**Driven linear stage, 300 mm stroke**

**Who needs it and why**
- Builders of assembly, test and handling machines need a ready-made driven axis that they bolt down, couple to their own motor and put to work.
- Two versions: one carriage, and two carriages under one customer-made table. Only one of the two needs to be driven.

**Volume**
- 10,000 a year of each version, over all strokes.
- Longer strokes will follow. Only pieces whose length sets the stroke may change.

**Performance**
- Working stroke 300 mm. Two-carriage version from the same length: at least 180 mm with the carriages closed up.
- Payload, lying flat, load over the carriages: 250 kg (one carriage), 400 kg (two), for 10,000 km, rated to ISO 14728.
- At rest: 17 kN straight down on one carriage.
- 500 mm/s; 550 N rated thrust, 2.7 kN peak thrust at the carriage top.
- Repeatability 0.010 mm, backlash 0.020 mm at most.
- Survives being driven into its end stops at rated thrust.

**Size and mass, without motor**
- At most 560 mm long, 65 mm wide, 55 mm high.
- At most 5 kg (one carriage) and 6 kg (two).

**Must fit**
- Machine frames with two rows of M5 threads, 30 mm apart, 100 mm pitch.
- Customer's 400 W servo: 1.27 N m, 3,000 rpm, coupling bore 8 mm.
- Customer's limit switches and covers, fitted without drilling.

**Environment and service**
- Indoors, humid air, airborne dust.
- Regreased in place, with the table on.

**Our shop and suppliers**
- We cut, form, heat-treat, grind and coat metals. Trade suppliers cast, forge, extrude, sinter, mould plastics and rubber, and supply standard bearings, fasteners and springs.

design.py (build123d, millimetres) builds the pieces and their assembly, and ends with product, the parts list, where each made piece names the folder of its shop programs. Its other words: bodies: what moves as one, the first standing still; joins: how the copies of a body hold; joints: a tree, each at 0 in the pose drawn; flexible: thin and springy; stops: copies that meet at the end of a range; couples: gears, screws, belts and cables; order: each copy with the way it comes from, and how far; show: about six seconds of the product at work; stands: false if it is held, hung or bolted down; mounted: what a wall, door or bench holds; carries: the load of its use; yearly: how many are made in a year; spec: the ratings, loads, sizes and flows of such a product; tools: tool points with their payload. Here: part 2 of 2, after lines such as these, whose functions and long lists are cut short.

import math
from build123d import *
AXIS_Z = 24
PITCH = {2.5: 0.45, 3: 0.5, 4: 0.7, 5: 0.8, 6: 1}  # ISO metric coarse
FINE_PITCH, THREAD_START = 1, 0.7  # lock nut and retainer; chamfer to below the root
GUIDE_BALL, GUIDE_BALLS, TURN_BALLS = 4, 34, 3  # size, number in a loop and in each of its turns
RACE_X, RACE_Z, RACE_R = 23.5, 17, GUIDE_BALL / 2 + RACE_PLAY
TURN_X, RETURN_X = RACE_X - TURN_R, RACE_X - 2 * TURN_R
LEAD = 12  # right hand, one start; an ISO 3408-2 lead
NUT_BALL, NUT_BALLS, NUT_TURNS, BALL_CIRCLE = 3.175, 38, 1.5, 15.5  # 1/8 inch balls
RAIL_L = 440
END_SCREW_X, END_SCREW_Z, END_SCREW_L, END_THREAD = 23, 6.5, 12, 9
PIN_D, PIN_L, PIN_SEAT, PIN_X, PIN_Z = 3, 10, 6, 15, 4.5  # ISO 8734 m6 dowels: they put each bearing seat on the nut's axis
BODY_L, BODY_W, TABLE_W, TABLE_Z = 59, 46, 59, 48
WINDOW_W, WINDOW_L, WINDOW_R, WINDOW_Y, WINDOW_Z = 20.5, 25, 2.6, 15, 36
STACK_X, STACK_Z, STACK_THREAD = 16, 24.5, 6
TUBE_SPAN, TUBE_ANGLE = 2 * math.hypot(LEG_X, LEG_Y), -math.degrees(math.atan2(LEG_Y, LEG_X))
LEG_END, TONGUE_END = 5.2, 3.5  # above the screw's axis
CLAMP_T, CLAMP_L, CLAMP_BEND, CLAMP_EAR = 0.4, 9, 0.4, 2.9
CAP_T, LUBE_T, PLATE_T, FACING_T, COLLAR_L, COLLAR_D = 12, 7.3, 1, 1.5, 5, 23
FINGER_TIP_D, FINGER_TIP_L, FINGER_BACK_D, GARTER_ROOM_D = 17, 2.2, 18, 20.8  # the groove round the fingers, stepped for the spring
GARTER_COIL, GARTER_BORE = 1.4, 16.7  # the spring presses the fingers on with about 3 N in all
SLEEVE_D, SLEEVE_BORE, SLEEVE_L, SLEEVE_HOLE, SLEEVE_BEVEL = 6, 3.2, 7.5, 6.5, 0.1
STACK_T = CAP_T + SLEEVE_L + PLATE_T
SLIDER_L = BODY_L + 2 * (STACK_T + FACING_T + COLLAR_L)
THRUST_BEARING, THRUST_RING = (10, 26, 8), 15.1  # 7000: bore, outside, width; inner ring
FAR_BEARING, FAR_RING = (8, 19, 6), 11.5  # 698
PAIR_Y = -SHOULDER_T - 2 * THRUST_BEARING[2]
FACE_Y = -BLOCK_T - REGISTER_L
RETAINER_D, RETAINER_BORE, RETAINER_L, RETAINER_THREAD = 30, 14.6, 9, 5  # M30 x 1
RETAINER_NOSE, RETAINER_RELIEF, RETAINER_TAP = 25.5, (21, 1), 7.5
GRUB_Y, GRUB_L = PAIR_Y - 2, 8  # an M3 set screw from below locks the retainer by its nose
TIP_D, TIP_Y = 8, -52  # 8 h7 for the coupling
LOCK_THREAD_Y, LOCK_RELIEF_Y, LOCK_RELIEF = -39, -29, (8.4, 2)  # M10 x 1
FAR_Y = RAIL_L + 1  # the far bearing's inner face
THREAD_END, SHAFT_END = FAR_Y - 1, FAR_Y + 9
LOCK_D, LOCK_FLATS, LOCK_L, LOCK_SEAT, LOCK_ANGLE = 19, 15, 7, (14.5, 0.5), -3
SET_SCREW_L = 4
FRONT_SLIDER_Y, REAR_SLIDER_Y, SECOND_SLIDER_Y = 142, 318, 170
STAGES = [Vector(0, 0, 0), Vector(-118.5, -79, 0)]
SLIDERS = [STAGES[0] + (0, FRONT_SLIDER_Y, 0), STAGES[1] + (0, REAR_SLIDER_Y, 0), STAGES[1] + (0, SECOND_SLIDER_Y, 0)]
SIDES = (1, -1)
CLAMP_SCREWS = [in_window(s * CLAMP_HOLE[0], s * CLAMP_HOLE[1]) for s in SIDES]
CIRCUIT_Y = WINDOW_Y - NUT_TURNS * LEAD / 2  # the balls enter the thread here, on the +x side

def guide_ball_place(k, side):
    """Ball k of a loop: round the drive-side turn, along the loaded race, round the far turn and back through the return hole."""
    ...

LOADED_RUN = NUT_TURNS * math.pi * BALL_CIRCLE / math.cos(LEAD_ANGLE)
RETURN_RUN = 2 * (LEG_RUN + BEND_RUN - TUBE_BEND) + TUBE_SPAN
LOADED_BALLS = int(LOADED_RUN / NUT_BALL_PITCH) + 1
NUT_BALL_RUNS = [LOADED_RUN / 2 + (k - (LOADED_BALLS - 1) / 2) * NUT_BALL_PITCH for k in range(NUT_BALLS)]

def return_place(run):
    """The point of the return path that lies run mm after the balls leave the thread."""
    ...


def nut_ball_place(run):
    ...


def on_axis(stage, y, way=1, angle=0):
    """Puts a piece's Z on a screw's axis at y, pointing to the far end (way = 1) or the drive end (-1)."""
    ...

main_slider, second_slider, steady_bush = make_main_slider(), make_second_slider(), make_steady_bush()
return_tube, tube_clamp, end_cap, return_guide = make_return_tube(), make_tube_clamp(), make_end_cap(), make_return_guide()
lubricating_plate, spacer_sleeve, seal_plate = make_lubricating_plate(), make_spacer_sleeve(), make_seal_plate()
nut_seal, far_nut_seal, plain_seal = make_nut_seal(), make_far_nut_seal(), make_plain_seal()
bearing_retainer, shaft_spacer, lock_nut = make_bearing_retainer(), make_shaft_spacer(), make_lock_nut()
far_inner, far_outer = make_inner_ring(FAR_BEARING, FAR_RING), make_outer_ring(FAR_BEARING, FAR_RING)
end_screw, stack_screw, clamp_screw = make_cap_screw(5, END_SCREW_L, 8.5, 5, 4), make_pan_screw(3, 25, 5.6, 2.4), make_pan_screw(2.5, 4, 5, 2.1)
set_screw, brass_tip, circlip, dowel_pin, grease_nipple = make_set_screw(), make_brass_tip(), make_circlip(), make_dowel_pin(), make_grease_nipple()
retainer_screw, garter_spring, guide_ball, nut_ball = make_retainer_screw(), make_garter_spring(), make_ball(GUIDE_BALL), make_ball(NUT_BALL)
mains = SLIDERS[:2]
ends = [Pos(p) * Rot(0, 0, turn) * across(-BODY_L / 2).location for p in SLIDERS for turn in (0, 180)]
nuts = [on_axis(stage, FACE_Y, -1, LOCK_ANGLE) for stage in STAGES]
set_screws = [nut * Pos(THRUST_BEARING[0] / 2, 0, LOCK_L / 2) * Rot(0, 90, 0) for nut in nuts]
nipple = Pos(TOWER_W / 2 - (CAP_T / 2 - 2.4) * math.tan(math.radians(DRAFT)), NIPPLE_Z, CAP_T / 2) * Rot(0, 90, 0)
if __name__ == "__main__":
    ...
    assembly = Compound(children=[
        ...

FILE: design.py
        *[on_axis(stage, FACE_Y) * shaft_spacer for stage in STAGES],  # Shaft spacer
        *[place * lock_nut for place in nuts],  # Lock nut
        *[place * set_screw for place in set_screws],  # Set screw
        *[place * brass_tip for place in set_screws],  # Set screw tip
        *[on_axis(stage, FAR_Y) * far_inner for stage in STAGES],  # Far bearing inner ring
        *[on_axis(stage, FAR_Y) * far_outer for stage in STAGES],  # Far bearing outer ring
        *[on_axis(stage, FAR_Y + FAR_BEARING[2]) * circlip for stage in STAGES],  # Circlip
        *[Pos(p) * main_slider for p in mains],  # Main slider
        *[Pos(p + (0, WINDOW_Y, AXIS_Z)) * Rot(0, 0, TUBE_ANGLE) * return_tube for p in mains],  # Return tube
        *[Pos(p + (0, WINDOW_Y, WINDOW_Z)) * Rot(0, 0, TUBE_ANGLE) * tube_clamp for p in mains],  # Tube clamp
        *[Pos(p + (x, y, WINDOW_Z + CLAMP_T)) * clamp_screw for p in mains for x, y in CLAMP_SCREWS],  # Clamp screw
        *[Pos(p + nut_ball_place(run)) * nut_ball for p in mains for run in NUT_BALL_RUNS],  # Nut ball
        Pos(SLIDERS[2]) * second_slider,  # Second slider-1
        on_axis(SLIDERS[2], 0) * steady_bush,  # Steady bush-1
        *[end * end_cap for end in ends],  # End cap
        *[end * Pos(s * TURN_X, RACE_Z) * return_guide for end in ends for s in SIDES],  # Return guide
        *[end * nipple * grease_nipple for end in ends],  # Grease nipple
        *[end * Pos(0, 0, CAP_T) * lubricating_plate for end in ends],  # Lubricating plate
        *[end * Pos(0, AXIS_Z, CAP_T + LUBE_T - FINGER_TIP_L) * garter_spring for end in ends],  # Garter spring
        *[end * Pos(s * STACK_X, STACK_Z, CAP_T) * spacer_sleeve for end in ends for s in SIDES],  # Spacer sleeve
        *[end * Pos(0, 0, CAP_T + SLEEVE_L) * seal_plate for end in ends],  # Seal plate
        *[end * Pos(0, 0, STACK_T) * nut_seal for end in ends[0:4:2]],  # Nut seal
        *[end * Pos(0, 0, STACK_T) * far_nut_seal for end in ends[1:4:2]],  # Far nut seal
        *[end * Pos(0, 0, STACK_T) * plain_seal for end in ends[4:]],  # Plain seal
        *[end * Pos(s * STACK_X, STACK_Z, STACK_T) * stack_screw for end in ends for s in SIDES],  # Stack screw
        *[Pos(p + guide_ball_place(k, s)) * guide_ball for p in SLIDERS for s in SIDES for k in range(GUIDE_BALLS)],  # Guide ball
    ])


def copies(name, index, each=1):
    """The copies of a piece that belong to stage, slider or slider end number index (from 0), which has each of them."""
    return [f"{name}-{index * each + k + 1}" for k in range(each)]


SEALS = [f"{name}-{i}" for i in (1, 2) for name in ("Nut seal", "Far nut seal")] + copies("Plain seal", 0, 2)


def slider_copies(i):
    counts = {"End cap": 2, "Return guide": 4, "Grease nipple": 2, "Lubricating plate": 2, "Garter spring": 2, "Spacer sleeve": 4, "Seal plate": 2, "Stack screw": 4, "Guide ball": 2 * GUIDE_BALLS}
    nut = {"Main slider": 1, "Return tube": 1, "Tube clamp": 1, "Clamp screw": 2, "Nut ball": NUT_BALLS}
    own = [c for name, each in nut.items() for c in copies(name, i, each)] if i < 2 else ["Second slider-1", "Steady bush-1"]
    return own + SEALS[2 * i:2 * i + 2] + [c for name, each in counts.items() for c in copies(name, i, each)]


def screw_copies(i):
    counts = {"Screw shaft": 1, "Drive bearing inner ring": 2, "Shaft spacer": 1, "Lock nut": 1, "Set screw": 1, "Set screw tip": 1, "Far bearing inner ring": 1, "Circlip": 1}
    return [c for name, each in counts.items() for c in copies(name, i, each)]


def put(names, way, travel):
    return {"put": names, "from": list(way), "travel": travel}


def screwed(i, names, way, travel):
    return {**put(names, way, travel), "lead": LEAD, "at": list(SLIDERS[i] + (0, 0, AXIS_Z))}


def guide_balls(i, numbers, loops=(0, 1)):
    return [copies("Guide ball", 2 * i + loop, GUIDE_BALLS)[k] for loop in loops for k in numbers]


def cap_group(i, end):
    """A cap with its nipple, the greased balls of both turns and the return guides."""
    e, inward = 2 * i + end, (0, SIDES[end], 0)
    first = end * GUIDE_BALLS // 2
    return {"group": f"cap {e + 1}", "steps": [
        {"put": copies("End cap", e)}, put(copies("Grease nipple", e), (SIDES[end], 0, 0), 20),
        put(guide_balls(i, [first + 1]), inward, 15), put(guide_balls(i, [first, first + 2]), inward, 15), put(copies("Return guide", e, 2), inward, 15)]}


def stack_steps(i, end, over_screw=False):
    e, outward, travel = 2 * i + end, (0, -SIDES[end], 0), RAIL_L if over_screw else 30
    seal = [f"@seal {e + 1}"]
    return [put([f"@cap {e + 1}"], outward, travel), put([f"@plate {e + 1}"], outward, travel), put(copies("Spacer sleeve", e, 2), outward, 20),
            screwed(i, seal, outward, travel) if over_screw else put(seal, outward, travel), put(copies("Stack screw", e, 2), outward, 35)]


def end_groups(i):
    seals = [{"group": f"seal {2 * i + end + 1}", "steps": [{"put": copies("Seal plate", 2 * i + end)}, put([SEALS[2 * i + end]], (0, -SIDES[end], 0), 15)]} for end in (0, 1)]
    plates = [{"group": f"plate {2 * i + end + 1}", "steps": [{"put": copies("Lubricating plate", 2 * i + end)}, put(copies("Garter spring", 2 * i + end), (0, -SIDES[end], 0), 15)]} for end in (0, 1)]
    return [cap_group(i, 0), cap_group(i, 1), *plates, *seals]


def guide_steps(i, over_screw=False):
    """With the drive side closed, the return holes are filled, the far side is closed, and the races are laid with greased balls.
    A short loading rail, a tool of the bench, keeps them there and holds the sliders in line until they are pushed over into the rail."""
    half = GUIDE_BALLS // 2
    returning = [put(guide_balls(i, [k]), (0, 1, 0), BODY_L + 10) for k in reversed(range(half + TURN_BALLS, GUIDE_BALLS))]
    loaded = [put(guide_balls(i, [k], [loop]), (s, 0, 0), 15) for loop, s in enumerate(SIDES) for k in range(TURN_BALLS, half)]
    return [*returning, *stack_steps(i, 1, over_screw), *loaded]


def nut_steps(i):
    """The balls go down a tube hole while the screw turns; the rest are packed into the tube, middle first. Gives the tube's group and the steps."""
    thread, passages, tube = [], [], []
    for name, run in zip(copies("Nut ball", i, NUT_BALLS), NUT_BALL_RUNS):
        back = run - LOADED_RUN
        depth, side = (back, 1) if back < RETURN_RUN / 2 else (RETURN_RUN - back, -1)
        if back < 0:
            climb = return_place(RETURN_RUN - TONGUE_END) - return_place(RETURN_RUN)
            thread.insert(0, {"put": [name], "lead": LEAD, "at": list(SLIDERS[i] + (0, 0, AXIS_Z)), "path": [[0, CIRCUIT_Y - nut_ball_place(run).Y, 0], list(climb), [0, 0, 30]]})
        elif depth < LEG_END:
            passages.append((depth, {"put": [name], "path": [list(return_place(back + side * 2) - return_place(back)), [0, 0, 30]]}))
        else:
            way = [return_place(back - side * (depth - LEG_END) * k / 10) for k in range(11)]
            tube.append((-depth, {"put": [name], "path": [*[list(b - a) for a, b in zip(way, way[1:])], [0, 0, -10]]}))
    ranked = lambda steps: [step for _, step in sorted(steps, key=lambda pair: pair[0])]
    group = {"group": f"tube {i + 1}", "steps": [{"put": copies("Return tube", i)}, *ranked(tube)]}
    above = (0, 0, 1)
    return group, [*thread, *ranked(passages), put([f"@tube {i + 1}"], above, 30), put(copies("Tube clamp", i), above, 20), put(copies("Clamp screw", i, 2), above, 20)]


def stage_order(i):
    front, back, long = (0, -1, 0), (0, 1, 0), SHAFT_END - TIP_Y
    tube, nut = nut_steps(i)
    inner, outer = copies("Drive bearing inner ring", i, 2), copies("Drive bearing outer ring", i, 2)
    second = [*end_groups(2), {"group": "second slider", "steps": [{"put": ["Second slider-1"]}, put(["Steady bush-1"], front, 70), *stack_steps(2, 0), *guide_steps(2)]}]
    radial = Vector(1, 0, 0).rotate(Axis.Y, -LOCK_ANGLE)
    return [
        *end_groups(i), tube, *(second if i else []),
        {"group": f"screw set {i + 1}", "steps": [
            {"put": copies("Main slider", i)}, *stack_steps(i, 0), screwed(i, copies("Screw shaft", i), front, long), *nut, *guide_steps(i, over_screw=True),
            *([put(["@second slider"], front, long)] if i else [])]},
        {"group": f"support unit {i + 1}", "steps": [
            {"put": copies("Drive block", i)}, *[put([a, b], front, 40) for a, b in zip(inner, outer)], put(copies("Bearing retainer", i), front, 20),
            put(copies("Retainer screw", i), (0, 0, -1), 20)]},
        put(copies("Rail", i), (0, 0, 1), 60), put(copies("Dowel pin", 2 * i, 2), front, 15), put(copies("Dowel pin", 2 * i + 1, 2), back, 15),
        put([f"@screw set {i + 1}"], back, long), put([f"@support unit {i + 1}"], front, 70),
        *[{"put": [name], "path": [[0, -END_SCREW_L - 0.25, 0], [s * 20, 0, 0]]} for name, s in zip(copies("End screw", 2 * i, 2), SIDES)],
        put(copies("Shaft spacer", i), front, 40), put(copies("Lock nut", i), front, 30), put(copies("Set screw", i) + copies("Set screw tip", i), radial, 30),
        put(copies("Far bearing inner ring", i) + copies("Far bearing outer ring", i), back, 25), put(copies("Circlip", i), back, 15),
        put(copies("End plate", i), back, 25), put(copies("End screw", 2 * i + 1, 2), back, 25)]


FRONT_TRAVEL = [SLIDER_L / 2 - FRONT_SLIDER_Y, RAIL_L - SLIDER_L / 2 - FRONT_SLIDER_Y]
SECOND_TRAVEL = [SLIDER_L / 2 - SECOND_SLIDER_Y, RAIL_L - 1.5 * SLIDER_L - SECOND_SLIDER_Y]
REAR_TRAVEL = [1.5 * SLIDER_L - REAR_SLIDER_Y, RAIL_L - SLIDER_L / 2 - REAR_SLIDER_Y]
DEGREES_A_MM = 360 / LEAD
STROKE = 300
# A slider is rated 17 kN at rest. Running, its two rows of 14 loaded 4 mm balls bear 11.7 kN for 100 km (ISO 14728-1), or 2.5 kN for the 10,000 km that its lubricant lasts.
# Two sliders under one table bear 1.6 times as much as one.
STATIC_N, PAYLOAD_KG = 17000, (250, 400)  # a slider; the single and the double stage, lying, with the load over the sliders
# The user's 400 W servo gives 1270 N mm. Bearings, guide, lubricating plates and greased lips take about 35; the rest pushes with 580 N at 90%, and 500 mm/s is 2500 rpm.
INPUT_NMM, THRUST_N, THRUST_LIMIT_N = 1270, 550, 2700  # the limit is that of the drive bearings


def slide(name, body, i, travel, **more):
    return {"name": name, "type": "slide", "on": "frame", "moves": body, "at": list(SLIDERS[i] + (0, 0, RACE_Z)), "axis": [0, 1, 0], "range": travel, **more}


def screw_joint(name, i, travel, **more):
    return {"name": name, "type": "hinge", "on": "frame", "moves": name, "at": list(STAGES[i] + (0, PAIR_Y + THRUST_BEARING[2], AXIS_Z)), "axis": [0, -1, 0],
            "range": [mm * DEGREES_A_MM for mm in travel], **more}


def go_to(front, rear, seconds):
    return {"move": {"front screw": front * DEGREES_A_MM, "rear screw": rear * DEGREES_A_MM, "second slide": rear}, "seconds": seconds}


BLACK_CHROME, BLACKENED, BRIGHT = "#56575b steel", "blackened steel", "#d8dadd steel"
ANGULAR = "angular contact ball bearing 7000, 10 x 26 x 8, matched back to back"
BRASS_TIPPED = "set screw with brass tip M3 x 4, socket 1.5"


def thread(male, d, start, end):
    return [{"male": male, "d": d, "pitch": FINE_PITCH, "from": start, "to": end}]


product = {
    "name": "Ball screw stages, 58 mm U rail, single and double slider",
    "yearly": 10000,  # of each version in this size; its strokes differ only in the length of rail and screw
    "pieces": {
        "Rail": {"folder": "rail", "material": "bearing steel 100Cr6", "finish": BLACK_CHROME},
        "Drive block": {"folder": "drive_block", "material": "steel C45", "finish": BLACK_CHROME, "threads": thread(False, RETAINER_D, [0, FACE_Y, AXIS_Z], [0, FACE_Y + RETAINER_TAP, AXIS_Z])},
        "End plate": {"folder": "end_plate", "material": "steel C45", "finish": BLACK_CHROME},
        "Screw shaft": {"folder": "screw_shaft", "material": "hardened shaft steel", "finish": BRIGHT, "threads": thread(True, THRUST_BEARING[0], [0, 0, LOCK_THREAD_Y], [0, 0, LOCK_RELIEF_Y])},
        "Bearing retainer": {"folder": "bearing_retainer", "material": "steel C45", "finish": BLACKENED, "threads": thread(True, RETAINER_D, [0, 0, RETAINER_L - RETAINER_THREAD], [0, 0, RETAINER_L])},
        "Shaft spacer": {"folder": "shaft_spacer", "material": "steel C45", "finish": BLACKENED},
        "Lock nut": {"folder": "lock_nut", "material": "steel C45", "finish": BLACK_CHROME, "threads": thread(False, THRUST_BEARING[0], [0, 0, 0], [0, 0, LOCK_L])},
        "Main slider": {"folder": "main_slider", "material": "case-hardening steel 16MnCr5", "finish": BLACK_CHROME},
        "Second slider": {"folder": "second_slider", "material": "case-hardening steel 16MnCr5", "finish": BLACK_CHROME},
        "Steady bush": {"folder": "steady_bush", "material": "acetal (POM)", "finish": "white plastic"},
        "Return tube": {"folder": "return_tube", "material": "stainless steel 420", "finish": "stainless steel"},
        "Tube clamp": {"folder": "tube_clamp", "material": "stainless steel 304", "finish": "stainless steel", "flexible": True},  # a strap that its screws bend down over the tube
        "End cap": {"folder": "end_cap", "material": "acetal (POM)", "finish": "black plastic"},
        "Return guide": {"folder": "return_guide", "material": "acetal (POM)", "finish": "black plastic"},
        "Lubricating plate": {"folder": "lubricating_plate", "material": "HDPE", "finish": "white plastic"},
        "Spacer sleeve": {"folder": "spacer_sleeve", "material": "free-cutting steel 11SMnPb30", "finish": BLACKENED},
        "Seal plate": {"folder": "seal_plate", "material": "steel DC01", "finish": BLACKENED},
        "Nut seal": {"folder": "nut_seal", "material": "rubber NBR", "finish": "black rubber"},
        "Far nut seal": {"folder": "far_nut_seal", "material": "rubber NBR", "finish": "black rubber"},
        "Plain seal": {"folder": "plain_seal", "material": "rubber NBR", "finish": "black rubber"},
        "Guide ball": {"bought": f"BALL {GUIDE_BALL}"},
        "Nut ball": {"bought": f"BALL {NUT_BALL}"},
        "Drive bearing inner ring": {"bought": ANGULAR, "material": "bearing steel 100Cr6", "finish": BRIGHT, "grams": 6},
        "Drive bearing outer ring": {"bought": ANGULAR, "material": "bearing steel 100Cr6", "finish": BRIGHT, "grams": 13},
        "Far bearing inner ring": {"bought": "BEARING 698"},
        "Far bearing outer ring": {"bought": "BEARING 698"},
        "Circlip": {"bought": "shaft circlip DIN 471 8 x 0.8, groove 7.6 x 0.9", "material": "spring steel", "finish": "blackened spring steel", "grams": 0.235, "flexible": True},
        "Set screw": {"bought": BRASS_TIPPED, "material": "steel, 45H", "finish": "black steel", "grams": 0.17, "threads": [{"male": True, "d": 3, "pitch": PITCH[3], "from": [0, 0, 0.7], "to": [0, 0, SET_SCREW_L]}]},
        "Set screw tip": {"bought": BRASS_TIPPED, "material": "brass", "finish": "brass", "grams": 0.02},
        "Grease nipple": {"bought": "drive-in grease nipple, barbed 3 mm shank", "material": "brass", "finish": "chrome", "grams": 0.6},
        "Dowel pin": {"bought": f"hardened dowel pin {PIN_D} m6 x {PIN_L}, steel, ISO 8734", "material": "hardened steel, 60 HRC", "finish": "ground steel", "grams": 0.55},
        "Garter spring": {"bought": f"garter spring, coil {GARTER_COIL}, wire 0.2, free bore 15.5, 0.5 N as fitted", "material": "stainless spring steel 301", "finish": "stainless steel", "grams": 0.25, "flexible": True},
        # The screws below go in with medium-strength thread locker
        "End screw": {"bought": f"ISO4762 M5x{END_SCREW_L}", "material": "steel, 12.9", "finish": "steel"},  # 9 N m gives 9 kN each: the drive block stays seated up to 4 kN of thrust
        "Retainer screw": {"bought": f"ISO4026 M3x{GRUB_L}", "finish": "black steel"},
        "Stack screw": {"bought": "ISO7045 M3x25", "finish": "black steel"},  # 0.25 N m, for the acetal under the sleeves
        "Clamp screw": {"bought": "ISO7045 M2.5x4", "finish": "stainless steel"},
    },
    "bodies": {"frame": ["Rail-1", "Rail-2"], "front screw": screw_copies(0), "front slider": slider_copies(0),
               "rear screw": screw_copies(1), "rear slider": slider_copies(1), "second slider": slider_copies(2)},
    "joins": [
        *[[seal, f"Seal plate-{e + 1}", "overmould"] for e, seal in enumerate(SEALS)],
        *[[f"Grease nipple-{e}", f"End cap-{e}", "press"] for e in range(1, 7)],
        *[[f"Garter spring-{e}", f"Lubricating plate-{e}", "clamp"] for e in range(1, 7)],
        *[[name, f"Rail-{i + 1}", "press"] for i in (0, 1) for name in copies("Dowel pin", i, 4)],
        *[[f"Far bearing inner ring-{i}", f"Screw shaft-{i}", "press"] for i in (1, 2)]],
    # The stages are sold as bare axes: motor, brake, encoder, limit switches, guards and cables are the machine builder's.
    "joints": [
        screw_joint("front screw", 0, FRONT_TRAVEL), slide("front slide", "front slider", 0, FRONT_TRAVEL),
        screw_joint("rear screw", 1, REAR_TRAVEL, after={"second slide": SECOND_TRAVEL[0]}), slide("rear slide", "rear slider", 1, REAR_TRAVEL, after={"second slide": SECOND_TRAVEL[0]}),
        slide("second slide", "second slider", 2, SECOND_TRAVEL, after={"rear screw": REAR_TRAVEL[1] * DEGREES_A_MM})],
    "couples": [{"follows": f"{name} slide", "drive": f"{name} screw", "ratio": 1 / DEGREES_A_MM, "between": [copies("Nut ball", i, NUT_BALLS)[LOADED_BALLS // 2], f"Screw shaft-{i + 1}"]}
                for i, name in enumerate(("front", "rear"))],
    "stops": [
        {"joint": "front slide", "at": FRONT_TRAVEL[0], "between": ["Nut seal-1", "Drive block-1"]}, {"joint": "front slide", "at": FRONT_TRAVEL[1], "between": ["Far nut seal-1", "End plate-1"]},
        {"joint": "rear slide", "at": REAR_TRAVEL[0], "between": ["Nut seal-2", "Plain seal-2"]}, {"joint": "rear slide", "at": REAR_TRAVEL[1], "between": ["Far nut seal-2", "End plate-2"]},
        {"joint": "second slide", "at": SECOND_TRAVEL[0], "between": ["Plain seal-1", "Drive block-2"]}, {"joint": "second slide", "at": SECOND_TRAVEL[1], "between": ["Plain seal-2", "Nut seal-2"]}],
    "tools": [{"on": f"Main slider-{i + 1}", "at": list(SLIDERS[i] + (0, 0, TABLE_Z)), "payload_kg": kg} for i, kg in enumerate(PAYLOAD_KG)],
    "carries": [{"on": ["Main slider-1"], "newtons": round(9.81 * PAYLOAD_KG[0])}, {"on": ["Main slider-2", "Second slider-1"], "newtons": round(9.81 * PAYLOAD_KG[1])}],
    "order": [*stage_order(0), *stage_order(1)],
    "show": [go_to(220, -105, 2), go_to(-80, 60, 2.5), go_to(0, 0, 1.5)],
    "stands": False,
    "mounted": ["Rail-1", "Rail-2"],
    "spec": {
        "grams": 4500 + 5100,
        "work": [{"drive": f"{name} screw", "by": "motor", "out": f"{name} slide", "travel": travel, "newtons": THRUST_N, "rated": INPUT_NMM}
                 for name, travel in (("front", STROKE), ("rear", STROKE - SLIDER_L))],
        "loads": [{"on": "Main slider-1", "newtons": THRUST_LIMIT_N, "way": [0, 1, 0], "at": list(SLIDERS[0] + (0, 0, TABLE_Z))},
                  {"on": "Main slider-1", "newtons": STATIC_N, "way": [0, 0, -1], "at": list(SLIDERS[0] + (0, 0, TABLE_Z))}]},
}
